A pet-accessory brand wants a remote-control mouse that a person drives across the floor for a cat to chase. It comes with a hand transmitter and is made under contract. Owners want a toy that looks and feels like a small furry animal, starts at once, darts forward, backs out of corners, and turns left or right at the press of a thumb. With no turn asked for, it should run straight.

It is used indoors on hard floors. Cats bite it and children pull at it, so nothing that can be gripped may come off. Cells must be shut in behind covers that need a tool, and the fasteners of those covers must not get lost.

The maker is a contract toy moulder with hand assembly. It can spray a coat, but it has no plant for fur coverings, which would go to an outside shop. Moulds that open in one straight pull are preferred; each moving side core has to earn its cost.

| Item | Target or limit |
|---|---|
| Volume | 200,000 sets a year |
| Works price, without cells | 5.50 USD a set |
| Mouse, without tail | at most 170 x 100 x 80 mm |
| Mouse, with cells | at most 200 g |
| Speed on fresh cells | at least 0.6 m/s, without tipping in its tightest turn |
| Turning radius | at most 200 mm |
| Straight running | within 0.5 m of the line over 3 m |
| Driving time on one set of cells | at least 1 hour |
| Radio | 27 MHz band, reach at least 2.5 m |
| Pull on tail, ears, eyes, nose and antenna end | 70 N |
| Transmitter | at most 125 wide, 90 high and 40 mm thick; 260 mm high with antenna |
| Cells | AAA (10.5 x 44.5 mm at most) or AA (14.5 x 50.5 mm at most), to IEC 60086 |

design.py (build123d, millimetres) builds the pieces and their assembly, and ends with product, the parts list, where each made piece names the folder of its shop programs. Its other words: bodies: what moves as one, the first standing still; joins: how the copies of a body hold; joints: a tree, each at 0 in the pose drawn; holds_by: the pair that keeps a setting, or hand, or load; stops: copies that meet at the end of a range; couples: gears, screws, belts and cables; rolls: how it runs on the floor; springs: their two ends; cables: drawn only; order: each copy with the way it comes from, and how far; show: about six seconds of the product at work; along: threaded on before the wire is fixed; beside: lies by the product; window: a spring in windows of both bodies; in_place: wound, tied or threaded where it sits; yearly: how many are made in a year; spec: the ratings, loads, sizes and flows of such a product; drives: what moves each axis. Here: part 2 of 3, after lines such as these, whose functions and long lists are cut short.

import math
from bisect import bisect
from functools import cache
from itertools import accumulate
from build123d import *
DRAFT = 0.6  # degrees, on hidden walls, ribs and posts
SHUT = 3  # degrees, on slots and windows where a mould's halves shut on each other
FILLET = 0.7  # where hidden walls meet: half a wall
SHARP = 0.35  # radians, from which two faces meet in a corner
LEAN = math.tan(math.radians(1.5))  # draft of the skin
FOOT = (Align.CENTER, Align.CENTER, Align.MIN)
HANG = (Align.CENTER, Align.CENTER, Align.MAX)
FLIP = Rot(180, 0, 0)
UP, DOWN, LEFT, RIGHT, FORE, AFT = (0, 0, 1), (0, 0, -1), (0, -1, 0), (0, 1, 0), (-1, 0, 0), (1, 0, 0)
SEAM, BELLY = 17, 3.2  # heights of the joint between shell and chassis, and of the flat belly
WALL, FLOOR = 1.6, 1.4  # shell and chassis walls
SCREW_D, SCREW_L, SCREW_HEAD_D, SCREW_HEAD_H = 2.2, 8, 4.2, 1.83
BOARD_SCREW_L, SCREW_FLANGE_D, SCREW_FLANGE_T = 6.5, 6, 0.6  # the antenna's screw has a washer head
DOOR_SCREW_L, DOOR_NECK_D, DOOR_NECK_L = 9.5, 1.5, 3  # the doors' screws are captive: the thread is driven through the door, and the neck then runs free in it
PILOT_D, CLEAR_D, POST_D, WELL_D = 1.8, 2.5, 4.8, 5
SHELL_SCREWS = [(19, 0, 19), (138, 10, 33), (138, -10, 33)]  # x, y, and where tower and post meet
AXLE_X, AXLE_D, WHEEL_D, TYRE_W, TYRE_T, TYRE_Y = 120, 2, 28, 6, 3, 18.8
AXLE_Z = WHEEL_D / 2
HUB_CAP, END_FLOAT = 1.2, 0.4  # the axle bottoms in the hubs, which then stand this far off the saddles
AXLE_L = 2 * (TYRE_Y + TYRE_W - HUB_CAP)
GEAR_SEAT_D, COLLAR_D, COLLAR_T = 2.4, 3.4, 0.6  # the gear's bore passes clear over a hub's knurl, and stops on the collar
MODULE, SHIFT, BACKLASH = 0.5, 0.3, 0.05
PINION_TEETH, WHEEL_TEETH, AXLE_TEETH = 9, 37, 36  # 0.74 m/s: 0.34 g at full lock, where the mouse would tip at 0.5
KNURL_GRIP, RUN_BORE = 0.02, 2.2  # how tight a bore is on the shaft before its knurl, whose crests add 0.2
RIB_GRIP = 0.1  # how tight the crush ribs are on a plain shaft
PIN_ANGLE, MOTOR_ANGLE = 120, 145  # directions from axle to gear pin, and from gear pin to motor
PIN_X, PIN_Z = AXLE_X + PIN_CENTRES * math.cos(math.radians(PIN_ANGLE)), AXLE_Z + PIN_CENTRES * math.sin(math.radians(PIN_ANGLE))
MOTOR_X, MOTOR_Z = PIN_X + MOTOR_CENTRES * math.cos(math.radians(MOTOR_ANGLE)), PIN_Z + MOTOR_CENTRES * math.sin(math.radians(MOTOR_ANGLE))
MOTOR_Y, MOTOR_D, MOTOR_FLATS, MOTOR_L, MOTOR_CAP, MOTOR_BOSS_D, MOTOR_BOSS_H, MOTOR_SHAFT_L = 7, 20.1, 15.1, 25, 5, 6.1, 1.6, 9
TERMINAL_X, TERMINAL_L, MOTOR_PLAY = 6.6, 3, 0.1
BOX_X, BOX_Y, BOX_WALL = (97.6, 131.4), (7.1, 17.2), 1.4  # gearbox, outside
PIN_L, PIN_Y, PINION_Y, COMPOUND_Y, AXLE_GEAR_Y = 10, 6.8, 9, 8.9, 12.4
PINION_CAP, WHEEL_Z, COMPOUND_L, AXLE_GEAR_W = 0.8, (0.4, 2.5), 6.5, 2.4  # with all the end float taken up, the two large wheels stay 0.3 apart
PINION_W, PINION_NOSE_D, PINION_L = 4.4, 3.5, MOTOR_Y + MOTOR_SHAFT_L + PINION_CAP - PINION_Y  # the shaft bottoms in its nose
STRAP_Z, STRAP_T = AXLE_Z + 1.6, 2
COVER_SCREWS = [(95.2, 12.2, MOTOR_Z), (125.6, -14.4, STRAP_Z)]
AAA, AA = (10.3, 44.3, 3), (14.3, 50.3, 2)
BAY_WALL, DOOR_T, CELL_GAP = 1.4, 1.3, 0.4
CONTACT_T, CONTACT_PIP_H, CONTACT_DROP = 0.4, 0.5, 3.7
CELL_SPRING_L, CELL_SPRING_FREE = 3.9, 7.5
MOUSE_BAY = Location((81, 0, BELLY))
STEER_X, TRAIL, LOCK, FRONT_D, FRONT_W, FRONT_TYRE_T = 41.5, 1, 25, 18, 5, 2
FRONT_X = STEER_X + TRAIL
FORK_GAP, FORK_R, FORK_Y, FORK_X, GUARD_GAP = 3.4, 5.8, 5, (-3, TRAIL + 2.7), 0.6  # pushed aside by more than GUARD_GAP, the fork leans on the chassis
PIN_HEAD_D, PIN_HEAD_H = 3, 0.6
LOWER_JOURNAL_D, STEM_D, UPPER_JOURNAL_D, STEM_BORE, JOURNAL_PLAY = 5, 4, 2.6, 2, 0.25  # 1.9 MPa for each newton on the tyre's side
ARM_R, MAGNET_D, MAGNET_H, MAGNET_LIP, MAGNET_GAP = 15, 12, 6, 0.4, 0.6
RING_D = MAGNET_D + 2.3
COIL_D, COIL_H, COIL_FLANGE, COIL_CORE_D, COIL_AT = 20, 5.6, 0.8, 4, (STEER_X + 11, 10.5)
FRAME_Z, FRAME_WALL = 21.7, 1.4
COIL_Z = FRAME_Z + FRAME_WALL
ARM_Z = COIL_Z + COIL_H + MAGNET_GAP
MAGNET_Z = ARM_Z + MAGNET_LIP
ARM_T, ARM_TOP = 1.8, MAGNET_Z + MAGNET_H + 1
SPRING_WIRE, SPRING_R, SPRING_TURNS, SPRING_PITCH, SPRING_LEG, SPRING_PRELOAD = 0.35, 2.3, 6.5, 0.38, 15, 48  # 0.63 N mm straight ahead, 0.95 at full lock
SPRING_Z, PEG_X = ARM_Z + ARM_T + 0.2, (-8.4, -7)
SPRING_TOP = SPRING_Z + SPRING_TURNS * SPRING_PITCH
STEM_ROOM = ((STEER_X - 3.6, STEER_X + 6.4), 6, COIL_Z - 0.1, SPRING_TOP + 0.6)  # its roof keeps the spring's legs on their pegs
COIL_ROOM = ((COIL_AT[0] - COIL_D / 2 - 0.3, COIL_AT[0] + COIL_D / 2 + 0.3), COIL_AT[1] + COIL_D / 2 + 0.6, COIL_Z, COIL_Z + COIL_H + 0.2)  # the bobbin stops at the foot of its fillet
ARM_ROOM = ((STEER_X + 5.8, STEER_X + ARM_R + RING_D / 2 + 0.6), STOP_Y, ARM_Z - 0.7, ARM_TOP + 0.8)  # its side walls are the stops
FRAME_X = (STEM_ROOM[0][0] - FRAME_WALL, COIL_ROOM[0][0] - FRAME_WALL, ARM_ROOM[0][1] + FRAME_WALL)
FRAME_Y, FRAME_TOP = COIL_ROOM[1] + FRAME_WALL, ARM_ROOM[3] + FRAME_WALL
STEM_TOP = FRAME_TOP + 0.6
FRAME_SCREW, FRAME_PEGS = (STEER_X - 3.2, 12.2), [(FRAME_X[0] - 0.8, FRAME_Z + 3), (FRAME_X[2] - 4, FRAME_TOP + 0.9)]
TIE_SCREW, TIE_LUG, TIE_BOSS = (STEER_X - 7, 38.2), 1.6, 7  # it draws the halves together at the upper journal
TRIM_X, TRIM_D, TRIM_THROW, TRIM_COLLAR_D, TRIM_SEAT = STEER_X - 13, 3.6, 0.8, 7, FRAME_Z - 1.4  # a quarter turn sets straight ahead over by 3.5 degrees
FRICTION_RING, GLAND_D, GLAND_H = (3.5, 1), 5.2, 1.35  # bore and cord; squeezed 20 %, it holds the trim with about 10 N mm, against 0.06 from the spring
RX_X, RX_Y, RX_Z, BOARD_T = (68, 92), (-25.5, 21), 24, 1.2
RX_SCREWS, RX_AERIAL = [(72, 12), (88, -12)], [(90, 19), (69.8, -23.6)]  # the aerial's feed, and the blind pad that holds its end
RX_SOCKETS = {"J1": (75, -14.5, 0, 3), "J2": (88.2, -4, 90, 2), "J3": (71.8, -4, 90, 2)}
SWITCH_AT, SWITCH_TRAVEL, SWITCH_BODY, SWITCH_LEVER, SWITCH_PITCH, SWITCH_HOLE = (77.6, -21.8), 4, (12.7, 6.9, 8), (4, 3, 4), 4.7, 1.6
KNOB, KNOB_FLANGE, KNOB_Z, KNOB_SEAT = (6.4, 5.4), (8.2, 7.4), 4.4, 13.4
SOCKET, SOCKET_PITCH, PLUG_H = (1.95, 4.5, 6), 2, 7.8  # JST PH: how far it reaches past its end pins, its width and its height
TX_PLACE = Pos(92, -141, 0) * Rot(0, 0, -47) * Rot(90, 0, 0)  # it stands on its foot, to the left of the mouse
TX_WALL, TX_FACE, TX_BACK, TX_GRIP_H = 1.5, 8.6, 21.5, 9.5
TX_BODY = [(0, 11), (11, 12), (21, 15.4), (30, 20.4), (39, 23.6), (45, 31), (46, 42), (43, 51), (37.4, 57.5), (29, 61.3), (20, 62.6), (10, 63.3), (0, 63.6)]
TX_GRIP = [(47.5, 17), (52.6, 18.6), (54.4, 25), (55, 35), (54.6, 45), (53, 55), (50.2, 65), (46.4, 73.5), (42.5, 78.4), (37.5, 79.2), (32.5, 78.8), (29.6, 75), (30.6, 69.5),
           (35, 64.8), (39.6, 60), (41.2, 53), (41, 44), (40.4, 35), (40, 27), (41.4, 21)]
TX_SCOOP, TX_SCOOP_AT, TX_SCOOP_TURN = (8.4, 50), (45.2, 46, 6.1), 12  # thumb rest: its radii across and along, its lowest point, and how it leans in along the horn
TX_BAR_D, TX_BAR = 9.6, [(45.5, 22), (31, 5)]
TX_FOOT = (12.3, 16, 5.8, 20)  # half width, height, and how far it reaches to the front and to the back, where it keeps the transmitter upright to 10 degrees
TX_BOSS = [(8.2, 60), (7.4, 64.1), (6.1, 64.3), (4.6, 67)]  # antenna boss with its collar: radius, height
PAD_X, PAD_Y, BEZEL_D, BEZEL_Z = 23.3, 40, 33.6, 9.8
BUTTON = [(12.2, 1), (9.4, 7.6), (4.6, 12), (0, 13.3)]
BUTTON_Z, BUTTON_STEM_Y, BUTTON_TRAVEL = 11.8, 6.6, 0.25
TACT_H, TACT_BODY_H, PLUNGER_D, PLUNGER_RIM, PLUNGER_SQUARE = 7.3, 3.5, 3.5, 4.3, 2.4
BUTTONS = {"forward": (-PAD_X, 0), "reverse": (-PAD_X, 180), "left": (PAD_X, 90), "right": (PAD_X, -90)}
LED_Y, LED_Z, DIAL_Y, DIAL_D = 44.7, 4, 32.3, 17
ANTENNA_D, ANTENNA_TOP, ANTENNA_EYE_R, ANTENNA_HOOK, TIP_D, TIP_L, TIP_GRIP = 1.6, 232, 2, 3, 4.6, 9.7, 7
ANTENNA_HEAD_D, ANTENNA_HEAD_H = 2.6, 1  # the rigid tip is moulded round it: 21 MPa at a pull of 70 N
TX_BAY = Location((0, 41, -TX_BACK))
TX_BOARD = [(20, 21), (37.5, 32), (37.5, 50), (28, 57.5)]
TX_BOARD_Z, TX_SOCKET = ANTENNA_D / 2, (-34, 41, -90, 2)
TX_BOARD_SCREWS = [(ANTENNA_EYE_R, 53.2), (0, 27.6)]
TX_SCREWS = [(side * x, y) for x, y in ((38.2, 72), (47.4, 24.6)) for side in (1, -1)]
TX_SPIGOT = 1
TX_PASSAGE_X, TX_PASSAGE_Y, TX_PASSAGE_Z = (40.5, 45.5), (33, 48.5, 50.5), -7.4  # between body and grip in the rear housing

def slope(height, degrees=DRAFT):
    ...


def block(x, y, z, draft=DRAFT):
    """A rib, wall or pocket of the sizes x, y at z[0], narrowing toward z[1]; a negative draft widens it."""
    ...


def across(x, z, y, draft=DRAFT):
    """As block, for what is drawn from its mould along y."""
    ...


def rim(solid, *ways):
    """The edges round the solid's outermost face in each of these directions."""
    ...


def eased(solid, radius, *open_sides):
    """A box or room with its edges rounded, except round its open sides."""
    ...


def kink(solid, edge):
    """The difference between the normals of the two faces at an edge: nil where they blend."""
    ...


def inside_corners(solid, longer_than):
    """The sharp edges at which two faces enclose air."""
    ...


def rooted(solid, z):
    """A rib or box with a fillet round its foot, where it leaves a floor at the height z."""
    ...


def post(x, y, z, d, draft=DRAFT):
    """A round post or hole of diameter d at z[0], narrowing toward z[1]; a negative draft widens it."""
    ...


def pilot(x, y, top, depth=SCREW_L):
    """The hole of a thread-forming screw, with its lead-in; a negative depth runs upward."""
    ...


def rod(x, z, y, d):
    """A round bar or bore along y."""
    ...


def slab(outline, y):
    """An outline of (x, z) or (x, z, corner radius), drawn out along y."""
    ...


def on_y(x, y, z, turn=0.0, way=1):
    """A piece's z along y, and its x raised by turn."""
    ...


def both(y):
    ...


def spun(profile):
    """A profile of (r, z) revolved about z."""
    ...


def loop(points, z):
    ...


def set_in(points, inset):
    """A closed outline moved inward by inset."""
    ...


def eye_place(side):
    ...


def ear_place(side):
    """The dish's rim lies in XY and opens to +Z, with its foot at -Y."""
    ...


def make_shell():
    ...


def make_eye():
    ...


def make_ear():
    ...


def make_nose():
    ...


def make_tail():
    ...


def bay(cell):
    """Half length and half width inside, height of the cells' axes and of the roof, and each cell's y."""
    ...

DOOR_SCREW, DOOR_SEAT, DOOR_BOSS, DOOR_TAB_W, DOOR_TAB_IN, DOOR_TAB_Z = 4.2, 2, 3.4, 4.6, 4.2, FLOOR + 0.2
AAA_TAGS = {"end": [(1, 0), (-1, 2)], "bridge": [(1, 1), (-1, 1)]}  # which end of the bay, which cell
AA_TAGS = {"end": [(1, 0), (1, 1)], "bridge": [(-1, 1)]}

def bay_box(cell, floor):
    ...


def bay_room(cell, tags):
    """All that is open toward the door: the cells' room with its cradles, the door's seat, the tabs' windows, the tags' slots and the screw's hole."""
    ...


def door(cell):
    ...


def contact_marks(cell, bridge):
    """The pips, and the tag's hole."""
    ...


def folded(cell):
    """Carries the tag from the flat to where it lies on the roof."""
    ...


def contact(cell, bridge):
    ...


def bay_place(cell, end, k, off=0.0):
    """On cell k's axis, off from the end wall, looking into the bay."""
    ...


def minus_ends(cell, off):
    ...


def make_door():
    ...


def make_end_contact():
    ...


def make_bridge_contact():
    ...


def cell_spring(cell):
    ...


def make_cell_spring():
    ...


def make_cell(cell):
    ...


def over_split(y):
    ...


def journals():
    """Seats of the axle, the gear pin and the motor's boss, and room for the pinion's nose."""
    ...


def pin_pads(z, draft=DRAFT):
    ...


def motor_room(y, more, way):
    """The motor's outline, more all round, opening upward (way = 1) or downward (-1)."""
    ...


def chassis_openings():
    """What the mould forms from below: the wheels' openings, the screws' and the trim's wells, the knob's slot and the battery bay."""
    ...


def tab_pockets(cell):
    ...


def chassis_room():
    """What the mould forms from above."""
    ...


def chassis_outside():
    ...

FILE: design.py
@cache
def make_chassis():
    with BuildPart() as chassis:
        add(chassis_outside(), clean=False)
        add(chassis_room().fuse(*chassis_openings()), mode=Mode.SUBTRACT, clean=False)
    return chassis.part


def rounded_hood(hood, grow):
    """The corners of its section are rounded first, then its two ends."""
    corners = hood.edges().filter_by(Axis.Y).filter_by(lambda edge: edge not in rim(hood, DOWN) and kink(hood, edge).length > SHARP)
    hood = hood.fillet(FILLET + 0.2 + grow, corners)
    return hood.fillet(FILLET + grow, rim(hood, LEFT, RIGHT) - rim(hood, DOWN))


def gear_hood(grow):
    """The room round the gears, grown by grow."""
    x0, x1, top = BOX_X[0] + BOX_WALL - grow, BOX_X[1] - BOX_WALL + grow, MOTOR_Z + 4.3 + grow
    side = slab([(x0 - 2, 10), (x0 - 2, top), (x1 - 9.5 - 0.5 * grow, top, 6 + grow), (x1 + 2, top - 16.5), (x1 + 2, 10)], (0, 25))
    return rounded_hood(block((x0, x1), (BOX_Y[0] + BOX_WALL - grow, BOX_Y[1] - BOX_WALL + grow), (10, top + 1)).intersect(side)[0], grow)


def motor_hood(grow, y):
    """The room round the motor, grown by grow, between the ends y."""
    ends = block((MOTOR_X - 12, MOTOR_X + 12), y, (MOTOR_Z - (0 if grow else 10), MOTOR_Z + 13))
    return rounded_hood(motor_room((y[0] - 1, y[1] + 1), MOTOR_PLAY + grow, -1).intersect(ends)[0], grow)


def cover_rooms():
    rear = MOTOR_Y - MOTOR_L - 0.2
    window = block((MOTOR_X - 3.3, MOTOR_X + 3.3), (rear - 2, rear + 1), (MOTOR_Z + 8.2, MOTOR_Z - 1), -SHUT)  # for the motor's bearing and terminal
    return [gear_hood(0), motor_hood(0, (rear - 0.2, MOTOR_Y + 0.3)), eased(window, FILLET, DOWN, LEFT, RIGHT)]


def make_gearbox_cover():
    rear = MOTOR_Y - MOTOR_L - 0.2 - BOX_WALL
    x, y, z = COVER_SCREWS[0]
    with BuildPart() as cover:
        add([gear_hood(BOX_WALL), *pin_pads((PIN_Z, MOTOR_Z + 1))])
        add(over_split((0, 25)), mode=Mode.INTERSECT)
        add(motor_hood(BOX_WALL, (rear, MOTOR_Y + 1.7)))
        add(block((PIN_X + 3.3, BOX_X[1] - 2.4), (-BOX_Y[1], BOX_Y[0] + 1), (STRAP_Z, STRAP_Z + STRAP_T)))  # strap to the far saddle
        fillet(inside_corners(cover.solid(), 10), FILLET)
        add(block((PIN_X + 3.3, AXLE_X + 3.5), (-BOX_Y[1], BOX_WALL - BOX_Y[1]), (AXLE_Z, STRAP_Z), 0))
        add(rooted(block((AXLE_X - 0.5, AXLE_X + 0.7), (-BOX_Y[1] + 1, BOX_Y[0] + 0.5), (STRAP_Z + 1, STRAP_Z + 5)), STRAP_Z + STRAP_T))
        add([post(x, y, (z, z + STRAP_T), 5.6, 0), block((x, BOX_X[0] + 1), (y - 2.8, y + 2.8), (z, z + STRAP_T), 0)])  # lug
        add([*cover_rooms(), *journals(), *(post(x, y, (z - 1, z + STRAP_T + 0.5), CLEAR_D, 0) for x, y, z in COVER_SCREWS)], mode=Mode.SUBTRACT)
    return cover.part


def gear(teeth, shift, z):
    """Involute teeth of 20 degrees, with one tooth on +x."""
    r, pressure = MODULE * teeth / 2, math.radians(20)
    base, root, tip = r * math.cos(pressure), r - MODULE * (1.25 - shift), r + MODULE * (1 + shift)
    involute = lambda a: math.tan(a) - a
    half = lambda q: (MODULE * (math.pi / 2 + 2 * shift * math.tan(pressure)) - BACKLASH) / (2 * r) + involute(pressure) - involute(math.acos(min(base / q, 1)))
    at = lambda q, a: (q * math.cos(a), q * math.sin(a), z[0])
    radii, edges = [root + (tip - root) * k / 5 for k in range(6)], []
    for turn in (2 * math.pi * k / teeth for k in range(teeth)):
        rising, falling = [at(q, turn - half(q)) for q in radii], [at(q, turn + half(q)) for q in radii[::-1]]
        gap = (at(root, turn + math.pi / teeth), at(root, turn + 2 * math.pi / teeth - half(root)))
        edges += [Edge.make_spline(rising), Edge.make_line(rising[-1], falling[0]), Edge.make_spline(falling), Edge.make_three_point_arc(falling[-1], *gap)]
    return Solid.extrude(Face(Wire(edges)), (0, 0, z[1] - z[0]))


def bore(d, z):
    """A through bore with a lead-in at both ends."""
    return spun([(0, z[0]), (d / 2 + 0.25, z[0]), (d / 2, z[0] + 0.25), (d / 2, z[1] - 0.25), (d / 2 + 0.25, z[1]), (0, z[1])])


def blind_bore(d, z):
    """A bore from z[0], with a lead-in, to its floor at z[1]."""
    return spun([(0, z[0]), (d / 2 + 0.25, z[0]), (d / 2, z[0] + 0.25), (d / 2, z[1]), (0, z[1])])


def crush_ribs(size, count, z):
    """Ribs along a bore or socket: they yield to the shaft and take up the mould's scatter, so that the hub round them isn't strained."""
    return [Rot(0, 0, 360 * k / count) * post((size - RIB_GRIP) / 2 + 0.3, 0, z, 0.6, 0) for k in range(count)]


def make_pinion():
    with BuildPart() as pinion:
        add(gear(PINION_TEETH, SHIFT, (0, PINION_W)))
        add(post(0, 0, (PINION_W, PINION_L), PINION_NOSE_D))
        add(blind_bore(AXLE_D - 0.02, (0, PINION_L - PINION_CAP)), mode=Mode.SUBTRACT)
        add(crush_ribs(AXLE_D, 5, (0.3, PINION_L - PINION_CAP)))
    return pinion.part


def make_compound_gear():
    with BuildPart() as wheel:
        add(gear(WHEEL_TEETH, -SHIFT, WHEEL_Z))
        add(spun([(2.2, 0), (7, 0), (6.8, WHEEL_Z[0] + 1), (2.2, WHEEL_Z[0] + 1)]), mode=Mode.SUBTRACT)  # web
        add(post(0, 0, (0, WHEEL_Z[1]), 4.4, 0))
        add(gear(PINION_TEETH, SHIFT, (WHEEL_Z[1], COMPOUND_L)))
        add(bore(RUN_BORE - 0.05, (0, COMPOUND_L)), mode=Mode.SUBTRACT)
    return wheel.part


def make_axle_gear():
    with BuildPart() as wheel:
        add(gear(AXLE_TEETH, -SHIFT, (0, AXLE_GEAR_W)))
        add(spun([(2.4, 0), (6.7, 0), (6.5, 1.2), (2.6, 1.2)]), mode=Mode.SUBTRACT)  # web
        add(bore(GEAR_SEAT_D - KNURL_GRIP, (0, AXLE_GEAR_W)), mode=Mode.SUBTRACT)
    return wheel.part


def pin(length):
    with BuildPart() as bar:
        Cylinder(AXLE_D / 2, length, align=FOOT)
        chamfer(bar.edges().filter_by(GeomType.CIRCLE), 0.2)
    return bar.part


def axle_profile():
    r, seat, collar, start = AXLE_D / 2, GEAR_SEAT_D / 2, COLLAR_D / 2, AXLE_L / 2 + AXLE_GEAR_Y
    end = start + AXLE_GEAR_W
    return [(0, 0), (r - 0.2, 0), (r, 0.2), (r, start - 0.4), (seat, start), (seat, end), (collar, end), (collar, end + COLLAR_T), (r, end + COLLAR_T),
            (r, AXLE_L - 0.2), (r - 0.2, AXLE_L), (0, AXLE_L)]


def make_axle():
    with BuildPart() as axle:
        add(spun(axle_profile()))  # knurled under the gear and the hubs
    return axle.part


def wheel_pin_profile():
    r, head, length = AXLE_D / 2, PIN_HEAD_D / 2, FORK_Y + FORK_R - 0.4
    return [(0, -PIN_HEAD_H), (head - 0.2, -PIN_HEAD_H), (head, 0.2 - PIN_HEAD_H), (head, 0), (r, 0), (r, length - 0.2), (r - 0.2, length), (0, length)]


def make_wheel_pin():
    with BuildPart() as shaft:
        add(spun(wheel_pin_profile()))  # knurled under its head, in the cheek that it enters first
    return shaft.part


HUB_R, HUB_BOSS, HUB_BEAD = WHEEL_D / 2 - TYRE_T, TYRE_Y - BOX_Y[1] - END_FLOAT, 0.4


def tyre_seat(r, z=(0, TYRE_W)):
    middle = sum(z) / 2
    return [(r, z[0]), (r, middle - 1), (r + HUB_BEAD, middle - 0.4), (r + HUB_BEAD, middle + 0.4), (r, middle + 1), (r, z[1])]


def tyre_keys(more):
    return [place * post(0, 0, (0, TYRE_W), 1.8 + more, 0) for place in PolarLocations(HUB_R + 0.1, 4).locations]


def make_hub():
    with BuildPart() as hub:
        add(spun([(0, -HUB_BOSS), (2.3, -HUB_BOSS), (2.4, TYRE_W - 1.4), (HUB_R - 1.45, TYRE_W - 1.4), (HUB_R - 1.35, 0), *tyre_seat(HUB_R), (0, TYRE_W)]))
        add(tyre_keys(0))
        add(blind_bore(AXLE_D - KNURL_GRIP, (-HUB_BOSS, TYRE_W - HUB_CAP)), mode=Mode.SUBTRACT)
    return hub.part


def make_tyre():
    r = WHEEL_D / 2
    with BuildPart() as tyre:
        add(spun([*tyre_seat(HUB_R - 0.3), (r - 0.7, TYRE_W), (r, TYRE_W - 0.7), (r, 0.7), (r - 0.7, 0)]))  # stretched 3 % over its hub
        add(tyre_keys(0.04), mode=Mode.SUBTRACT)
        with PolarLocations(r, 24, start_angle=7.5):  # tread
            Cylinder(0.45, TYRE_W, align=FOOT, mode=Mode.SUBTRACT)
    return tyre.part


def make_motor():
    with BuildPart() as motor:
        for less, top, length in ((0, 0, MOTOR_L - MOTOR_CAP), (1, MOTOR_CAP - MOTOR_L, MOTOR_CAP)):  # steel can, plastic end cap
            with BuildSketch(Plane.XY.offset(top)):
                Circle((MOTOR_D - less) / 2)
                Rectangle(MOTOR_D + 1, MOTOR_FLATS - less, mode=Mode.INTERSECT)
            extrude(amount=-length)
        fillet(motor.faces().sort_by(Axis.Z)[-1].edges(), 0.9)
        Cylinder(MOTOR_BOSS_D / 2, MOTOR_BOSS_H, align=FOOT)
        Cylinder(AXLE_D / 2 + 0.02, 2 * MOTOR_BOSS_H + 2, mode=Mode.SUBTRACT)
        with Locations((0, 0, -MOTOR_L)):
            Cylinder(MOTOR_BOSS_D / 2, 1.5, align=HANG)
            with Locations((-TERMINAL_X, 0), (TERMINAL_X, 0)):  # terminals
                Box(0.4, 2, TERMINAL_L, align=HANG)
    return motor.part


def make_motor_shaft():
    with BuildPart() as shaft:
        add(post(0, 0, (-MOTOR_BOSS_H - 0.9, MOTOR_SHAFT_L), AXLE_D, 0))
        chamfer(shaft.edges().group_by(Axis.Z)[-1], 0.2)
    return shaft.part


def make_capacitor():
    """It lies behind the motor, with its legs bent out to the terminals."""
    with BuildPart() as capacitor:
        with Locations((0, 3.8)):
            Cylinder(2.5, 2)
        fillet(capacitor.edges().filter_by(GeomType.CIRCLE), 0.7)
        for side in (1, -1):
            with BuildLine() as leg:
                FilletPolyline((side * 1.25, 3), (side * 1.25, 0.4), (side * (TERMINAL_X + 0.8), 0.4), radius=0.7)
            with BuildSketch(Plane((side * 1.25, 3, 0), z_dir=(0, 1, 0))):
                Circle(0.25)
            sweep(path=leg.wire())
    return capacitor.part


# ---------------------------------------------------------------- steering

PEG_HALF, CROWN = SPRING_R - SPRING_WIRE / 2, (FRONT_D + 0.8, FRAME_Z - 0.6)
FRONT_HUB_R = FRONT_D / 2 - FRONT_TYRE_T


def frame_box(room, side, wall):
    """One half of a room; with wall, its outside, where the front stays square for the lugs and the spring's window."""
    (front, rear), y, floor, roof = room
    box = across((front - wall, rear + wall), (floor - wall, roof + wall), (side * (y + wall), -side), -DRAFT)
    return eased(box, FILLET + wall, (0, -side, 0), *([FORE] if wall and room == STEM_ROOM else []))


def frame_rooms(side):
    (front, _), y, _, roof = STEM_ROOM
    bores = [((FRAME_Z - 1, COIL_Z + 1), LOWER_JOURNAL_D + JOURNAL_PLAY), ((roof - 1, ARM_ROOM[3] - 0.2), STEM_D + 0.6), ((ARM_ROOM[3] - 1, STEM_TOP), UPPER_JOURNAL_D + JOURNAL_PLAY)]
    window = across((front - FRAME_WALL - 0.7, front + 2), (ARM_Z - 1.2, roof + 0.1), (-side, side * y), SHUT)
    return [*(frame_box(room, side, 0) for room in (STEM_ROOM, COIL_ROOM, ARM_ROOM)), *(post(STEER_X, 0, z, d, 0) for z, d in bores),
            eased(window, FILLET, (0, -side, 0), FORE, AFT),  # the spring's legs and their peg swing in this window
            across((COIL_ROOM[0][1] - 1, COIL_ROOM[0][1] + 2), (COIL_Z + 1, COIL_Z + 3.8), (side * 1.5, -side), -SHUT)]  # the coils' leads leave here


def frame_half(side):
    tie_x, tie_z = TIE_SCREW
    tie, reach, roof = on_y(tie_x, 0, tie_z, 0, side), TIE_BOSS if side > 0 else TIE_LUG, STEM_ROOM[3] + FRAME_WALL
    with BuildPart() as half:
        add([frame_box(room, side, FRAME_WALL) for room in (STEM_ROOM, COIL_ROOM, ARM_ROOM)])
        fillet(inside_corners(half.solid(), 4), FILLET)
        add(across((FRAME_SCREW[0] - 2.8, COIL_ROOM[0][0] + FILLET), (FRAME_Z + 0.03, COIL_Z - 0.03), (side * (FRAME_SCREW[1] + 3.1), 0), -DRAFT))  # lug
        add(across((TRIM_X + TRIM_D / 2 + 0.4, FRAME_X[0] + 0.5), (FRAME_Z, COIL_Z), (side * 3, 0), -DRAFT))  # it keeps the trim's collar down
        add(post(STEER_X, 0, (roof - 0.5, STEM_TOP + 1.3), STEM_D + 3.2, 0))  # upper journal
        add(across((tie_x, ARM_ROOM[0][0] + 1), (roof - 0.2, FRAME_TOP + 0.4), (side * (TIE_LUG - 0.1), 0), -DRAFT))
        add([tie * post(0, 0, (reach, 0), POST_D, -DRAFT), *(rod(x, z, sorted((0, side * 3)), 4.4) for x, z in FRAME_PEGS)])
        split(bisect_by=Plane.XZ, keep=Keep.BOTTOM if side > 0 else Keep.TOP)
        add([*frame_rooms(side), post(FRAME_SCREW[0], side * FRAME_SCREW[1], (FRAME_Z - 1, FRAME_Z + 2), CLEAR_D, 0)], mode=Mode.SUBTRACT)
        if side > 0:
            add([*(on_y(x, 0, z) * blind_bore(RUN_BORE, (0, 3)) for x, z in FRAME_PEGS), *(tie * hole for hole in pilot(0, 0, 0, -TIE_BOSS))], mode=Mode.SUBTRACT)
        else:
            add(tie * post(0, 0, (0, TIE_LUG), CLEAR_D, 0), mode=Mode.SUBTRACT)
            add([on_y(x, 0, z) * spun([(0, 0), (1, 0), (1, 2.3), (0.7, 2.6), (0, 2.6)]) for x, z in FRAME_PEGS])
    return half.part


def make_left_frame():
    return frame_half(-1)


def make_right_frame():
    return frame_half(1)


def fork_gap():
    """With the bore that cores the stem out."""
    return block((-5, 5), (-FORK_GAP, FORK_GAP), (CROWN[0], 0), -DRAFT).fuse(post(0, 0, (CROWN[0], ARM_Z + 1), STEM_BORE))


def magnet_pocket(bottom=MAGNET_Z):
    return post(ARM_R, 0, (bottom, MAGNET_Z + MAGNET_H), MAGNET_D + 0.15, 0)


def make_carrier():
    axis, deck, peg = FRONT_D / 2, ARM_Z + ARM_T, SPRING_TOP + 0.4
    low, r, high = LOWER_JOURNAL_D / 2, STEM_D / 2, UPPER_JOURNAL_D / 2
    with BuildPart() as carrier:
        add([across(FORK_X, (axis - 2.8, CROWN[1]), (0, side * (FORK_R + 1))) for side in (1, -1)])
        Cylinder(FORK_R, FRAME_Z, align=FOOT, mode=Mode.INTERSECT)  # the cheeks are round about the stem, and keep their distance from the guards at any lock
        add(spun([(0, CROWN[0] + 1), (low, CROWN[0] + 1), (low, COIL_Z + 0.1), (low + 0.7, COIL_Z + 0.1), (low + 0.7, COIL_Z + 0.9), (low, COIL_Z + 1.6),  # lower journal and collar
                  (low, ARM_Z - 0.5), (SPRING_R + 0.6, ARM_Z), (SPRING_R + 0.6, deck), (r, deck),  # the spring's seat
                  (r, ARM_ROOM[3] - 1.1), (high, ARM_ROOM[3] - 0.4), (high, STEM_TOP - 0.5), (0.5, STEM_TOP), (0, STEM_TOP)]))  # the tip carries the nose's weight
        add(block((PEG_X[0], ARM_R - MAGNET_D / 2), (-PEG_HALF, PEG_HALF), (ARM_Z, deck), 0))
        add(slab([(SPRING_R + 1.3, deck), (ARM_R - MAGNET_D / 2, deck), (ARM_R - MAGNET_D / 2, ARM_TOP - 1), (ARM_R - RING_D / 2, ARM_TOP - 1)], (-0.7, 0.7)))  # gusset
        add(post(ARM_R, 0, (ARM_Z, ARM_TOP), RING_D, 0))
        add([block(PEG_X, (-PEG_HALF, PEG_HALF), (deck, peg), 0), Rot(0, 0, 90) * slab([(-PEG_HALF, peg), (PEG_HALF, peg), (1, peg + 1), (-1, peg + 1)], (-PEG_X[1], -PEG_X[0]))])  # between the spring's legs
        add([fork_gap(), rod(TRAIL, axis, (-FORK_R, FORK_R), AXLE_D - KNURL_GRIP), rod(TRAIL, axis, (-FORK_R, -FORK_Y), PIN_HEAD_D + 0.3)], mode=Mode.SUBTRACT)
        add([magnet_pocket(), post(ARM_R, 0, (ARM_Z, MAGNET_Z), MAGNET_D - 1, 0)], mode=Mode.SUBTRACT)  # the rim is staked in under the magnet
    return carrier.part


def make_steering_trim():
    """Turned from under the belly, its eccentric head sets where the spring holds the wheel. The head is pointed, and parts the spring's legs as the steering is set down."""
    r, collar, low, head = TRIM_D / 2, TRIM_COLLAR_D / 2, BELLY + 0.4, (SPRING_Z - 0.9, SPRING_TOP + 0.4)
    with BuildPart() as trim:
        add(spun([(0, low), (r - 0.3, low), (r, low + 0.3), (r, TRIM_SEAT), (collar, TRIM_SEAT + 0.04), (collar, FRAME_Z - 0.24), (r, FRAME_Z - 0.2), (r, head[0] - 0.4), (r - 0.6, head[0] + 0.2), (0, head[0] + 0.2)]))
        with Locations((-TRIM_THROW, 0)):
            add(spun([(0, head[0]), (PEG_HALF, head[0]), (PEG_HALF, head[1]), (0.5, head[1] + 1.9), (0, head[1] + 1.9)]))
        add(block((-0.4, 0.4), (-r - 1, r + 1), (low - 1, low + 1.2), 0), mode=Mode.SUBTRACT)  # screwdriver slot
    return trim.part


def make_friction_ring():
    inside, cord = FRICTION_RING
    with BuildPart() as ring:
        Torus((inside + cord) / 2, cord / 2)
    return ring.part


def make_front_wheel():
    w, boss = FRONT_W / 2, FORK_GAP - 0.2
    side = [(0, boss), (2.2, boss), (2.3, 0.7), (FRONT_HUB_R - 1.4, 0.7), (FRONT_HUB_R - 1.3, w)]
    with BuildPart() as wheel:
        add(spun([*((r, -z) for r, z in side), *tyre_seat(FRONT_HUB_R, (-w, w)), *side[::-1]]))
        add(bore(RUN_BORE, (-boss, boss)), mode=Mode.SUBTRACT)
    return wheel.part

def make_front_tyre():
    """Rubber, because it has to turn the mouse against a solid rear axle; crowned, so that it swivels lightly."""
    r, w = FRONT_D / 2, FRONT_W / 2
    with BuildPart() as tyre:
        with BuildSketch(Plane.XZ):
            with BuildLine():
                Polyline((r - 0.7, -w), *tyre_seat(FRONT_HUB_R - 0.2, (-w, w)), (r - 0.7, w))  # stretched 3 % over its wheel
                ThreePointArc((r - 0.7, w), (r, 0), (r - 0.7, -w))
            make_face()
        revolve()
    return tyre.part


def make_magnet():
    with BuildPart() as magnet:
        Cylinder(MAGNET_D / 2, MAGNET_H, align=FOOT)
        chamfer(magnet.edges().filter_by(GeomType.CIRCLE), 0.15)
    return magnet.part


def make_bobbin():
    r, core, far = COIL_D / 2, COIL_CORE_D / 2, COIL_D / 2 + 1
    with BuildPart() as bobbin:
        add(spun([(1, 0), (r, 0), (r, COIL_FLANGE - 0.07), (core, COIL_FLANGE), (core, COIL_H - COIL_FLANGE), (r, COIL_H - COIL_FLANGE + 0.07), (r, COIL_H), (1, COIL_H)]))
        add(slab([(-far, slope(far)), (0, 0), (far, slope(far)), (far, COIL_H - slope(far)), (0, COIL_H), (-far, COIL_H - slope(far))], (-far, far)), mode=Mode.INTERSECT)  # draft of the end faces
    return bobbin.part


def make_winding():
    with BuildPart() as winding:
        add(post(0, 0, (COIL_FLANGE, COIL_H - COIL_FLANGE), COIL_D - 0.6, 0))
        add(post(0, 0, (0, COIL_H), COIL_CORE_D, 0), mode=Mode.SUBTRACT)
    return winding.part


def make_centring_spring():
    """Bronze, so that the magnet behind it doesn't pull its legs off their peg."""
    high = SPRING_TURNS * SPRING_PITCH
    with BuildPart() as spring:
        with BuildSketch(Plane.XY.offset(-SPRING_WIRE / 2)):
            Circle(SPRING_R + SPRING_WIRE / 2)
            Circle(SPRING_R - SPRING_WIRE / 2, mode=Mode.SUBTRACT)
        extrude(amount=high + SPRING_WIRE)
        add([Solid.make_cylinder(SPRING_WIRE / 2 - 0.005, SPRING_LEG, Plane((0, y, z), z_dir=(1, 0, 0))) for y, z in ((SPRING_R, 0), (-SPRING_R, high))])
    return spring.part


# ---------------------------------------------------------------- receiver, switch and plugs

def end_pin(ways):
    return SOCKET_PITCH * (ways - 1) / 2


def socket_pins(x, y, turn, ways):
    return [(x + k * math.cos(math.radians(turn)), y + k * math.sin(math.radians(turn))) for k in (n * SOCKET_PITCH - end_pin(ways) for n in range(ways))]


def make_receiver():
    with BuildPart() as board:
        with BuildSketch():
            with Locations((sum(RX_X) / 2, sum(RX_Y) / 2)):
                Rectangle(RX_X[1] - RX_X[0], RX_Y[1] - RX_Y[0])
            with Locations(*RX_SCREWS):
                Circle(CLEAR_D / 2, mode=Mode.SUBTRACT)
            with Locations(*[(SWITCH_AT[0] + k * SWITCH_PITCH, SWITCH_AT[1]) for k in (-1, 0, 1)]):
                Circle(SWITCH_HOLE / 2, mode=Mode.SUBTRACT)
            with Locations(*[p for place in RX_SOCKETS.values() for p in socket_pins(*place)]):
                Circle(0.375, mode=Mode.SUBTRACT)
            with Locations(*RX_AERIAL):
                Circle(0.4, mode=Mode.SUBTRACT)
        extrude(amount=BOARD_T)
    return board.part


def make_switch():
    length, wide, high = SWITCH_BODY
    with BuildPart() as body:
        Box(length - 0.4, wide - 0.4, high, align=FOOT)
        with Locations((0, 0, 0.8)):
            Box(length, wide, high - 0.8, align=FOOT)
        with Locations((0, 0, high)):
            Box(SWITCH_LEVER[0] + SWITCH_TRAVEL + 0.2, SWITCH_LEVER[1] + 0.2, 2, mode=Mode.SUBTRACT)
        with GridLocations(SWITCH_PITCH, 0, 3, 1):
            Box(1.2, 0.4, 3.2, align=HANG)
    return body.part


def make_switch_lever():
    with BuildPart() as lever:
        with Locations((-SWITCH_TRAVEL / 2, 0, SWITCH_BODY[2] - 0.95)):
            Box(SWITCH_LEVER[0], SWITCH_LEVER[1], SWITCH_LEVER[2] + 0.95, align=FOOT)
    return lever.part


KNOB_TOP = RX_Z - SWITCH_BODY[2] - 0.4


def make_knob():
    x, y = KNOB[0] / 2, KNOB[1] / 2
    with BuildPart() as knob:
        add(block((-x, x), (-y, y), (KNOB_SEAT, KNOB_Z)))
        add(block(*((-size / 2, size / 2) for size in KNOB_FLANGE), (KNOB_SEAT, KNOB_SEAT + 1.2), 0))  # it slides on the slot's rim
        add(block((-x, x), (-y, y), (KNOB_SEAT, KNOB_TOP), 0))
        a, b = SWITCH_LEVER[0] / 2 + 0.15, SWITCH_LEVER[1] / 2 + 0.15
        add(block((-a, a), (-b, b), (KNOB_TOP, KNOB_Z + 1.4)), mode=Mode.SUBTRACT)
        ribs = (KNOB_Z + 1, KNOB_TOP - 0.5)  # they grip the lever; chassis and switch shut the knob in as well
        add([*crush_ribs(SWITCH_LEVER[0], 2, ribs), *(Rot(0, 0, 90) * rib for rib in crush_ribs(SWITCH_LEVER[1], 2, ribs))])
        add([rod(k * 1.8, KNOB_Z - 0.1, (-y, y), 0.9) for k in (-1, 0, 1)], mode=Mode.SUBTRACT)  # grip
    return knob.part


def make_socket(ways=2):
    (past, wide, high), x = SOCKET, end_pin(ways)
    with BuildPart() as socket:
        add(block((-x - past, x + past), (-2.8, wide - 2.8), (0, high), 0))
        add([block((-x - 1.4, x + 1.4), (-2.3, 1.2), (1.2, high), 0), block((0.4 - x, x - 0.4), (0, 2), (2, high), 0)], mode=Mode.SUBTRACT)
        with GridLocations(SOCKET_PITCH, 0, ways, 1):
            Box(0.5, 0.5, 3.4, align=HANG)
    return socket.part


def make_plug(ways=2):
    x = end_pin(ways)
    with BuildPart() as plug:
        add([block((-x - 1.42, x + 1.42), (-2.32, 1.22), (1.2, PLUG_H), 0), block((0.45 - x, x - 0.45), (0, 1.7), (2.2, PLUG_H), 0)])  # body, a friction fit, and key
        add(block((-x - SOCKET[0], x + SOCKET[0]), (-2.8, 1.7), (PLUG_H - 0.9, PLUG_H), 0))
    return plug.part


def make_screw(length=SCREW_L, flange=False, captive=False):
    r, head = SCREW_D / 2, SCREW_HEAD_D / 2
    neck = [(r, -DOOR_NECK_L), (DOOR_NECK_D / 2, -DOOR_NECK_L), (DOOR_NECK_D / 2, 0)] if captive else [(r, 0)]
    with BuildPart() as screw:
        add(spun([(0, -length), (0.2, -length), (r, 1.76 - length), *neck, (head, 0), (head, 1), (head - 0.25, 1.5), (head - 0.7, SCREW_HEAD_H), (0, SCREW_HEAD_H)]))
        if flange:
            Cylinder(SCREW_FLANGE_D / 2, SCREW_FLANGE_T, align=FOOT)
        add([block(x, y, (SCREW_HEAD_H, 0.7), 8) for x, y in (((-1.1, 1.1), (-0.3, 0.3)), ((-0.3, 0.3), (-1.1, 1.1)))], mode=Mode.SUBTRACT)
    return screw.part


# ---------------------------------------------------------------- transmitter

def whole(half):
    """A right half that starts and ends on the centre line, with its mirror image; it begins at its widest point."""
    ring, start = half + [(-x, y) for x, y in half[-2:0:-1]], half.index(max(half))
    return ring[start:] + ring[:start]


def pillow(outline, high, rounding, inset=0.0):
    """A body on the outline, from z = 0 to high, that rounds off by rounding; with inset, the room in it."""
    way = math.copysign(1, high)
    start, end = -way * bool(inset), high - way * inset
    layers = [((rounding - inset / 2) * (1 - math.cos(t)) + LEAN * abs(end) * math.sin(t), math.sin(t) / math.sin(1.4)) for t in (k * 0.2 for k in range(8))]
    return Solid.make_loft([loop(set_in(outline, inset + k), start + (end - start) * f) for k, f in layers])


def scoop(side, more):
    wide, along = TX_SCOOP
    x, y, floor = TX_SCOOP_AT
    return Pos(side * x, y, floor + along) * Rot(0, 0, side * TX_SCOOP_TURN) * Solid.make_torus(along - wide, wide + more, Plane((0, 0, 0), x_dir=(0, 0, 1), z_dir=(1, 0, 0)))


def bar(way, r):
    corners = [*TX_BAR, *((-x, y) for x, y in TX_BAR[::-1])]
    with BuildPart() as tube:
        with BuildLine() as path:
            FilletPolyline(*corners, radius=8)
        with BuildSketch(Plane(corners[0], x_dir=(0, 0, way), z_dir=Vector(corners[1]) - Vector(corners[0]))):
            Circle(r)
            Rectangle(r, 2 * r, align=(Align.MIN, Align.CENTER), mode=Mode.INTERSECT)
        sweep(path=path.wire())
    return tube.part


def boss(way, inset):
    (low, foot), (top, high) = TX_BOSS[0], TX_BOSS[-1]
    side = [(low - inset, foot), (top - inset, high - inset)] if inset else TX_BOSS
    cone = Rot(-90, 0, 0) * spun([(0, foot), *side, (0, high - inset)])
    return cone.cut(block((-20, 20), (50, 80), (0, -way * 20), 0))


def passages():
    """Where the rooms of body and grips run together, the wall between them ends blunt, about 1 thick."""
    start, corner, end = TX_PASSAGE_Y
    return [Rot(0, 0, 90) * slab([(start, 1), (end, 1), (corner, TX_PASSAGE_Z, 4), (start + 0.2, TX_PASSAGE_Z)], x) for x in both(TX_PASSAGE_X)]


def housing_body(way, inset=0.0):
    """The front (way = 1) or rear (-1) housing as solids; with inset, the rooms in it."""
    high, rounding = (TX_FACE, 4.2) if way > 0 else (-TX_BACK, 2.4)
    parts = [pillow(whole(TX_BODY), high, rounding, inset), *(pillow([(side * x, y) for x, y in TX_GRIP], way * TX_GRIP_H, 3.8, inset) for side in (1, -1))]
    x, y = TX_FOOT[0] - inset, TX_FOOT[1] + 2 * inset
    foot = block((-x, x), (inset, y), (0, way * (TX_FOOT[2 if way > 0 else 3] - inset)))
    foot = foot.fillet(4 - inset, foot.edges().filter_by(Axis.X).sort_by_distance((0, 0, way * 20))[:1])
    if inset and way < 0:  # the deep half is filleted inside
        parts[0] = parts[0].fillet(FILLET, rim(parts[0], DOWN))
        foot = foot.fillet(FILLET, rim(foot, FORE, AFT) - rim(foot, UP, RIGHT))
    parts += [bar(way, TX_BAR_D / 2 - inset), foot, boss(way, inset)]
    if way > 0:
        parts += [post(side * PAD_X, PAD_Y, (BEZEL_Z - inset, 3), BEZEL_D - 2 - 1.3 * inset, -8) for side in (1, -1)]
        return [parts[0].fuse(*parts[1:]).cut(scoop(1, inset), scoop(-1, inset))]
    return parts


def button_outline(more, z):
    (x, y), line = BUTTON[0], BUTTON + [(-x, y) for x, y in BUTTON[-2::-1]]
    line = [(a * (1 + 1.2 * more / x), y - min(more, 0.8) + (b - y) * (1 + (more + min(more, 0.8)) / (BUTTON[-1][1] - y)), z) for a, b in line]
    face = Face(Wire([Edge.make_spline(line), Edge.make_line(line[-1], line[0])]))
    return face.fillet_2d(1.1 + more, face.vertices())


def button_place(name):
    x, turn = BUTTONS[name]
    return Location((x, PAD_Y, 0), (0, 0, turn))


def tact_place(name):
    return button_place(name) * Pos(0, BUTTON_STEM_Y, TX_BOARD_Z + BOARD_T)


def antenna_way():
    return rod(0, 0, (TX_BOSS[-1][1] - 4, TX_BOSS[-1][1] + 1), ANTENNA_D + 0.15)


def front_posts():
    stands = [(x, y, -TX_SPIGOT, TX_GRIP_H - 1.3) for x, y in TX_SCREWS] + [(x, y, TX_BOARD_Z + BOARD_T, TX_FACE - 0.7) for x, y in TX_BOARD_SCREWS]
    return [post(x, y, (z, top), POST_D - 0.2, -1) for x, y, z, top in stands]


def front_pilots():
    """Each reaches 0.5 past its screw's tip."""
    bites = [SCREW_L - ANTENNA_D - BOARD_T, BOARD_SCREW_L - BOARD_T]
    starts = [(*at, -TX_SPIGOT, SCREW_L - FLOOR) for at in TX_SCREWS] + [(*at, TX_BOARD_Z + BOARD_T, bite) for at, bite in zip(TX_BOARD_SCREWS, bites)]
    return [hole for x, y, z, bite in starts for hole in pilot(x, y, z, -bite - 0.5)]


def front_openings():
    keys = [button_place(name) * Solid.extrude(button_outline(0.35, BEZEL_Z - TX_WALL - 0.01), (0, 0, 3)) for name in BUTTONS]
    return [*keys, post(0, LED_Y, (TX_FACE - TX_WALL - 0.01, TX_FACE + 2), 3.4, 0)]


@cache
def make_front_housing():
    with BuildPart() as front:
        add(housing_body(1))
        add(Pos(0, DIAL_Y, TX_FACE - 0.7) * spun([(0, 0), (DIAL_D / 2 + 0.8, 0), (DIAL_D / 2 - 1.2, 1.5), (DIAL_D / 2 - 2.8, 1.9), (0, 1.9)]))  # the dummy dial's mound
        add([*housing_body(1, TX_WALL), antenna_way()], mode=Mode.SUBTRACT)
        add(front_posts())
        add([*front_openings(), *front_pilots()], mode=Mode.SUBTRACT)
    return front.part


def rear_openings():
    wells = [hole for x, y in TX_SCREWS for hole in (post(x, y, (-TX_SPIGOT - FLOOR, -TX_GRIP_H - 2), WELL_D, -DRAFT), post(x, y, (-TX_SPIGOT, -TX_SPIGOT - FLOOR), CLEAR_D, 0))]
    return wells + [TX_BAY * room for room in bay_room(AA, AA_TAGS)]


@cache
def make_rear_housing():
    roof = bay(AA)[3] + BAY_WALL - TX_BACK
    with BuildPart() as rear:
        add(housing_body(-1))
        add([*housing_body(-1, TX_WALL), antenna_way()], mode=Mode.SUBTRACT)
        add(passages(), mode=Mode.SUBTRACT)
        add([TX_BAY * part for part in bay_box(AA, TX_WALL)])
        add([post(x, y, (0, 1.4 - TX_GRIP_H), WELL_D + 2.3, -DRAFT) for x, y in TX_SCREWS])
        add([post(side * PAD_X, PAD_Y, (TX_BOARD_Z - 0.25, roof - 0.5), 2.6, -1) for side in (1, -1)])  # they back the board under the buttons
        pockets = [TX_BAY * pocket for pocket in tab_pockets(AA)]
        add([*rear_openings(), *pockets, *(post(x, y, (-TX_SPIGOT, 0), POST_D, -8) for x, y in TX_SCREWS)], mode=Mode.SUBTRACT)
    return rear.part


BUTTON_FLANGE = (BEZEL_Z - TX_WALL - 1.35, BEZEL_Z - TX_WALL - 0.45)  # it stands clear of the face, which therefore never holds a key down


def make_button():
    y = BUTTON[0][1]
    with BuildPart() as button:
        add(Solid.make_loft([button_outline(k, z).outer_wire() for k, z in ((0, BUTTON_FLANGE[1]), (-0.1, BUTTON_Z))], ruled=True))
        with BuildSketch(Plane.XY.offset(BUTTON_Z)):  # raised T
            with Locations((0, y + 4.6)):
                Rectangle(18.6, 2.4)
            with Locations((0, y + 8.2)):
                Trapezoid(7.4, 5.6, 84)
        extrude(amount=0.3)
        with Locations((0, y + 10, BUTTON_Z + 0.15), (-1.4, y + 7.8, BUTTON_Z + 0.15), (1.4, y + 7.8, BUTTON_Z + 0.15)):  # dots
            Sphere(0.62)
        with BuildSketch(Plane.YZ):  # it slopes toward the bar between the pair
            Polygon((y - 1, BUTTON_Z - 1.6), (y + 4, BUTTON_Z + 0.4), (y - 1, BUTTON_Z + 0.4), align=None)
        extrude(amount=15, both=True, mode=Mode.SUBTRACT)
        add(Solid.extrude(button_outline(1, BUTTON_FLANGE[0]), (0, 0, 0.9)))
        add(Pos(0, 1.2, 0) * Solid.extrude(button_outline(0, 0).scale(0.76, about=(0, 1, 0)), (0, 0, BUTTON_Z - 1.9)), mode=Mode.SUBTRACT)
        base, skirt, a = TX_BOARD_Z + BOARD_T, TACT_BODY_H + BUTTON_TRAVEL + 0.2, PLUNGER_SQUARE / 2 + 0.08
        with Locations((0, BUTTON_STEM_Y, base)):  # the socket on the switch's square head; its skirt lands on the switch's case 0.2 past the click
            add(post(0, 0, (skirt, BUTTON_Z - 1 - base), PLUNGER_D + 2.1, -DRAFT))
            add([post(0, 0, (skirt, PLUNGER_RIM + 0.3), PLUNGER_D + 0.3, 0), block((-a, a), (-a, a), (skirt, TACT_H), 0)], mode=Mode.SUBTRACT)
            add(crush_ribs(PLUNGER_SQUARE, 4, (PLUNGER_RIM + 0.8, TACT_H)))
    return button.part


TACT_PINS = [(x, y) for x in (-3.25, 3.25) for y in (-2.25, 2.25)]
LED_PINS = [(-1.27, LED_Y), (1.27, LED_Y)]


def make_tact_switch():
    with BuildPart() as body:
        Box(6, 6, TACT_BODY_H, align=FOOT)
        add(post(0, 0, (2.2, TACT_BODY_H), PLUNGER_D + 0.2, 0), mode=Mode.SUBTRACT)
        for x, y in TACT_PINS:
            add([block((x - 0.15, x + 0.15), (y - 0.35, y + 0.35), (-3.5, 1.3), 0), block(sorted((x * 0.8, x)), (y - 0.35, y + 0.35), (1, 1.3), 0)])
    return body.part


def make_tact_plunger():
    with BuildPart() as plunger:
        add(post(0, 0, (2.7, PLUNGER_RIM), PLUNGER_D, 0))
        chamfer(plunger.edges().group_by(Axis.Z)[-1], 0.15)
        with Locations((0, 0, PLUNGER_RIM)):
            Box(PLUNGER_SQUARE, PLUNGER_SQUARE, TACT_H - PLUNGER_RIM, align=FOOT)
    return plunger.part


def make_led():
    with BuildPart() as led:
        Cylinder(1.9, 1, align=FOOT)
        Cylinder(1.5, 3.66, align=FOOT)
        with Locations((0, 0, 3.66)):
            Sphere(1.5)
        with GridLocations(2.54, 0, 2, 1):
            Box(0.5, 0.5, 4, align=HANG)
    return led.part


def tx_board_outline():
    return TX_BOARD + [(-x, y) for x, y in TX_BOARD[::-1]]


def make_transmitter_board():
    with BuildPart() as board:
        with BuildSketch():
            Polygon(*tx_board_outline(), align=None)
            holes = [(TX_BOARD_SCREWS, CLEAR_D), (LED_PINS, 0.9), (socket_pins(*TX_SOCKET), 0.75)]
            holes.append(([tuple((tact_place(name) * Pos(*p)).position)[:2] for name in BUTTONS for p in TACT_PINS], 1.1))
            for places, d in holes:
                with Locations(*places):
                    Circle(d / 2, mode=Mode.SUBTRACT)
        extrude(amount=BOARD_T)
    return board.part


def make_antenna():
    x, y = TX_BOARD_SCREWS[0]
    top = ANTENNA_TOP - TIP_L + TIP_GRIP
    with BuildPart() as antenna:
        with BuildLine() as path:
            Line((0, top), (0, y))
            CenterArc((x, y), ANTENNA_EYE_R, 180, 180)  # the hook round its screw
            Line((x + ANTENNA_EYE_R, y), (x + ANTENNA_EYE_R, y + ANTENNA_HOOK))
        with BuildSketch(Plane((0, top, 0), z_dir=(0, 1, 0))):
            Circle(ANTENNA_D / 2)
        sweep(path=path.wire())
        add(rod(0, 0, (top - ANTENNA_HEAD_H, top), ANTENNA_HEAD_D))
    return antenna.part


def make_antenna_tip():
    r, head, neck = TIP_D / 2, ANTENNA_HEAD_D / 2, TIP_GRIP - ANTENNA_HEAD_H
    with BuildPart() as tip:
        add(spun([(ANTENNA_D / 2, 0), (r, 0), (r - 0.15, TIP_L), (0, TIP_L), (0, TIP_GRIP), (head, TIP_GRIP), (head, neck), (ANTENNA_D / 2, neck)]))
        fillet(tip.edges().filter_by(GeomType.CIRCLE).sort_by(Axis.Z)[-1], 1.8)
    return tip.part


def make_transmitter_door():
    return door(AA)


def make_transmitter_spring():
    return cell_spring(AA)


def make_transmitter_end_contact():
    return contact(AA, False)


def make_transmitter_bridge_contact():
    return contact(AA, True)


# ---------------------------------------------------------------- assembly

COMPOUND_TURN = PIN_ANGLE + 180 + 180 / PINION_TEETH  # a gap faces the axle gear's tooth
PINION_TURN = MOTOR_ANGLE + 180 + 180 / PINION_TEETH - (COMPOUND_TURN - MOTOR_ANGLE) * WHEEL_TEETH / PINION_TEETH
MOTOR_PLACE = on_y(MOTOR_X, MOTOR_Y, MOTOR_Z, 90)
SWITCH_PLACE = Pos(*SWITCH_AT, RX_Z) * FLIP
COIL_PLACES = [Pos(COIL_AT[0], side * COIL_AT[1], COIL_Z) for side in (-1, 1)]
WHEEL_PLACES = [on_y(AXLE_X, side * TYRE_Y, AXLE_Z, 0, side) for side in (-1, 1)]
PLUG_PLACES = [Location((x, y, RX_Z + BOARD_T), (0, 0, turn)) for x, y, turn, _ in RX_SOCKETS.values()] + [TX_PLACE * Location((*TX_SOCKET[:2], TX_BOARD_Z), (0, 0, TX_SOCKET[2])) * FLIP]
BAYS = [(MOUSE_BAY, AAA), (TX_PLACE * TX_BAY, AA)]
SCREW_PLACES = [
    *(Pos(x, y, z + STRAP_T) for x, y, z in COVER_SCREWS),  # 1, 2
    on_y(TIE_SCREW[0], -TIE_LUG, TIE_SCREW[1], 0, -1),  # 3
    *(Pos(FRAME_SCREW[0], side * FRAME_SCREW[1], FRAME_Z + FRAME_WALL) for side in (-1, 1)),  # 4, 5
    *(Pos(x, y, RX_Z + BOARD_T) for x, y in RX_SCREWS),  # 6, 7
    *(Pos(x, y, z - WALL) * FLIP for x, y, z in SHELL_SCREWS),  # 8 to 10
    *(TX_PLACE * Pos(x, y, -TX_SPIGOT - FLOOR) * FLIP for x, y in TX_SCREWS),  # 11 to 14
]
SPRING_PLACE = Pos(STEER_X, 0, SPRING_Z) * Rot(0, 0, 180)
TIP_PLACE = Pos(0, ANTENNA_TOP - TIP_L, 0) * Rot(-90, 0, 0)

if __name__ == "__main__":
    eye, ear, hub, tyre, bobbin, winding, screw = make_eye(), make_ear(), make_hub(), make_tyre(), make_bobbin(), make_winding(), make_screw()
    end, bridge, spring, small_cell = make_end_contact(), make_bridge_contact(), make_cell_spring(), make_cell(AAA)
    tx_end, tx_spring, cell = make_transmitter_end_contact(), make_transmitter_spring(), make_cell(AA)
    door_screw = make_screw(DOOR_SCREW_L, captive=True)
    socket, plug, button, tact, plunger = make_socket(), make_plug(), make_button(), make_tact_switch(), make_tact_plunger()
    assembly = Compound(children=[
        Location() * make_chassis(),  # Chassis-1
        Location() * make_shell(),  # Shell-1
        *[eye_place(side) * eye for side in (-1, 1)],  # Eye
        *[ear_place(side) * ear for side in (-1, 1)],  # Ear
        Location() * make_nose(),  # Nose-1
        Location() * make_tail(),  # Tail-1
        MOUSE_BAY * make_door(),  # Door-1
        *[MOUSE_BAY * bay_place(AAA, *tag) * end for tag in AAA_TAGS["end"]],  # End contact
        *[MOUSE_BAY * bay_place(AAA, *tag) * bridge for tag in AAA_TAGS["bridge"]],  # Bridge contact
        *[MOUSE_BAY * place * spring for place in minus_ends(AAA, CONTACT_T)],  # Cell spring
        *[MOUSE_BAY * place * small_cell for place in minus_ends(AAA, CONTACT_T + CELL_SPRING_L)],  # AAA cell
        MOTOR_PLACE * make_motor(),  # Motor-1
        MOTOR_PLACE * make_motor_shaft(),  # Motor shaft-1
        MOTOR_PLACE * Pos(0, 0, -MOTOR_L - TERMINAL_L - 0.24) * make_capacitor(),  # Motor capacitor-1
        on_y(MOTOR_X, PINION_Y, MOTOR_Z, PINION_TURN) * make_pinion(),  # Pinion-1
        on_y(PIN_X, COMPOUND_Y, PIN_Z, COMPOUND_TURN) * make_compound_gear(),  # Compound gear-1
        on_y(PIN_X, PIN_Y, PIN_Z) * pin(PIN_L),  # Gear pin-1
        on_y(AXLE_X, AXLE_GEAR_Y, AXLE_Z, PIN_ANGLE) * make_axle_gear(),  # Axle gear-1
        on_y(AXLE_X, -AXLE_L / 2, AXLE_Z) * make_axle(),  # Axle-1
        *[place * hub for place in WHEEL_PLACES],  # Hub
        *[place * tyre for place in WHEEL_PLACES],  # Tyre
        Location() * make_gearbox_cover(),  # Gearbox cover-1
        Location() * make_left_frame(),  # Left frame-1
        Location() * make_right_frame(),  # Right frame-1
        Pos(STEER_X, 0, 0) * make_carrier(),  # Carrier-1
        on_y(FRONT_X, 0, FRONT_D / 2) * make_front_wheel(),  # Front wheel-1
        on_y(FRONT_X, 0, FRONT_D / 2) * make_front_tyre(),  # Front tyre-1
        on_y(FRONT_X, -FORK_Y, FRONT_D / 2) * make_wheel_pin(),  # Wheel pin-1
        Pos(STEER_X + ARM_R, 0, MAGNET_Z) * make_magnet(),  # Magnet-1
        *[place * bobbin for place in COIL_PLACES],  # Bobbin
        *[place * winding for place in COIL_PLACES],  # Coil
        SPRING_PLACE * make_centring_spring(),  # Centring spring-1
        Pos(TRIM_X, 0, 0) * make_steering_trim(),  # Steering trim-1
        Pos(TRIM_X, 0, TRIM_SEAT - GLAND_H + FRICTION_RING[1] / 2) * make_friction_ring(),  # Friction ring-1
        Pos(0, 0, RX_Z) * make_receiver(),  # Receiver-1
        SWITCH_PLACE * make_switch(),  # Power switch-1
        SWITCH_PLACE * make_switch_lever(),  # Switch lever-1
        Pos(SWITCH_AT[0] - SWITCH_TRAVEL / 2, SWITCH_AT[1], 0) * make_knob(),  # Knob-1
        PLUG_PLACES[0] * make_socket(RX_SOCKETS["J1"][3]),  # Battery socket-1
        PLUG_PLACES[0] * make_plug(RX_SOCKETS["J1"][3]),  # Battery plug-1
        *[place * socket for place in PLUG_PLACES[1:]],  # Socket
        *[place * plug for place in PLUG_PLACES[1:]],  # Plug
        *[place * screw for place in SCREW_PLACES],  # Screw
        *[place * Pos(bay(size)[0] + DOOR_SCREW, 0, DOOR_SEAT) * FLIP * door_screw for place, size in BAYS],  # Door screw
        TX_PLACE * make_front_housing(),  # Front housing-1
        TX_PLACE * make_rear_housing(),  # Rear housing-1
        *[TX_PLACE * button_place(name) * button for name in BUTTONS],  # Button
        *[TX_PLACE * tact_place(name) * tact for name in BUTTONS],  # Tact switch
        *[TX_PLACE * tact_place(name) * plunger for name in BUTTONS],  # Tact plunger
        TX_PLACE * Pos(0, 0, TX_BOARD_Z) * make_transmitter_board(),  # Transmitter board-1
        TX_PLACE * Pos(0, LED_Y, LED_Z) * make_led(),  # Lamp-1
        TX_PLACE * make_antenna(),  # Antenna-1
        TX_PLACE * Pos(*TX_BOARD_SCREWS[0], -ANTENNA_D / 2) * FLIP * make_screw(flange=True),  # Antenna screw-1
        TX_PLACE * Pos(*TX_BOARD_SCREWS[1], TX_BOARD_Z) * FLIP * make_screw(BOARD_SCREW_L),  # Board screw-1
        TX_PLACE * TIP_PLACE * make_antenna_tip(),  # Antenna tip-1
        TX_PLACE * TX_BAY * make_transmitter_door(),  # Transmitter door-1
        *[TX_PLACE * TX_BAY * bay_place(AA, *tag) * tx_end for tag in AA_TAGS["end"]],  # Transmitter end contact
        TX_PLACE * TX_BAY * bay_place(AA, *AA_TAGS["bridge"][0]) * make_transmitter_bridge_contact(),  # Transmitter bridge contact-1
        *[TX_PLACE * TX_BAY * place * tx_spring for place in minus_ends(AA, CONTACT_T)],  # Transmitter spring
        *[TX_PLACE * TX_BAY * place * cell for place in minus_ends(AA, CONTACT_T + CELL_SPRING_L)],  # AA cell
    ])


def spot(place, *point):
    return [round(v, 3) for v in (place * Pos(*point)).position]


def heading(place, *way):
    return [round(v, 5) for v in ((place * Pos(*way)).position - place.position).normalized()]


def copies(name, first, last):
    return [f"{name}-{k}" for k in range(first, last + 1)]


def made(name, material, finish, **more):
    return {name: {"folder": name.lower().replace(" ", "_"), "material": material, "finish": finish, **more}}


def lead(colour, *points, d=0.9):
    return {"d": d, "finish": colour + " plastic", "through": [["frame", list(at), list(way)] for at, way in points]}


def tag_end(place, cell, end, k):
    """Where a lead is soldered into a contact's tag, and the way in which it leaves over the bay."""
    at = place * bay_place(cell, end, k)
    return spot(at * folded(cell), *contact_marks(cell, False)[1], -0.45), heading(at, *UP)


def plug_end(k, side):
    ways = [*RX_SOCKETS.values(), TX_SOCKET][k][3]
    return spot(PLUG_PLACES[k], side * end_pin(ways), -0.5, PLUG_H), heading(PLUG_PLACES[k], 0, 0, -1)


def terminal(side):
    return spot(MOTOR_PLACE, side * TERMINAL_X, -1, 0.6 - MOTOR_L - TERMINAL_L), FORE
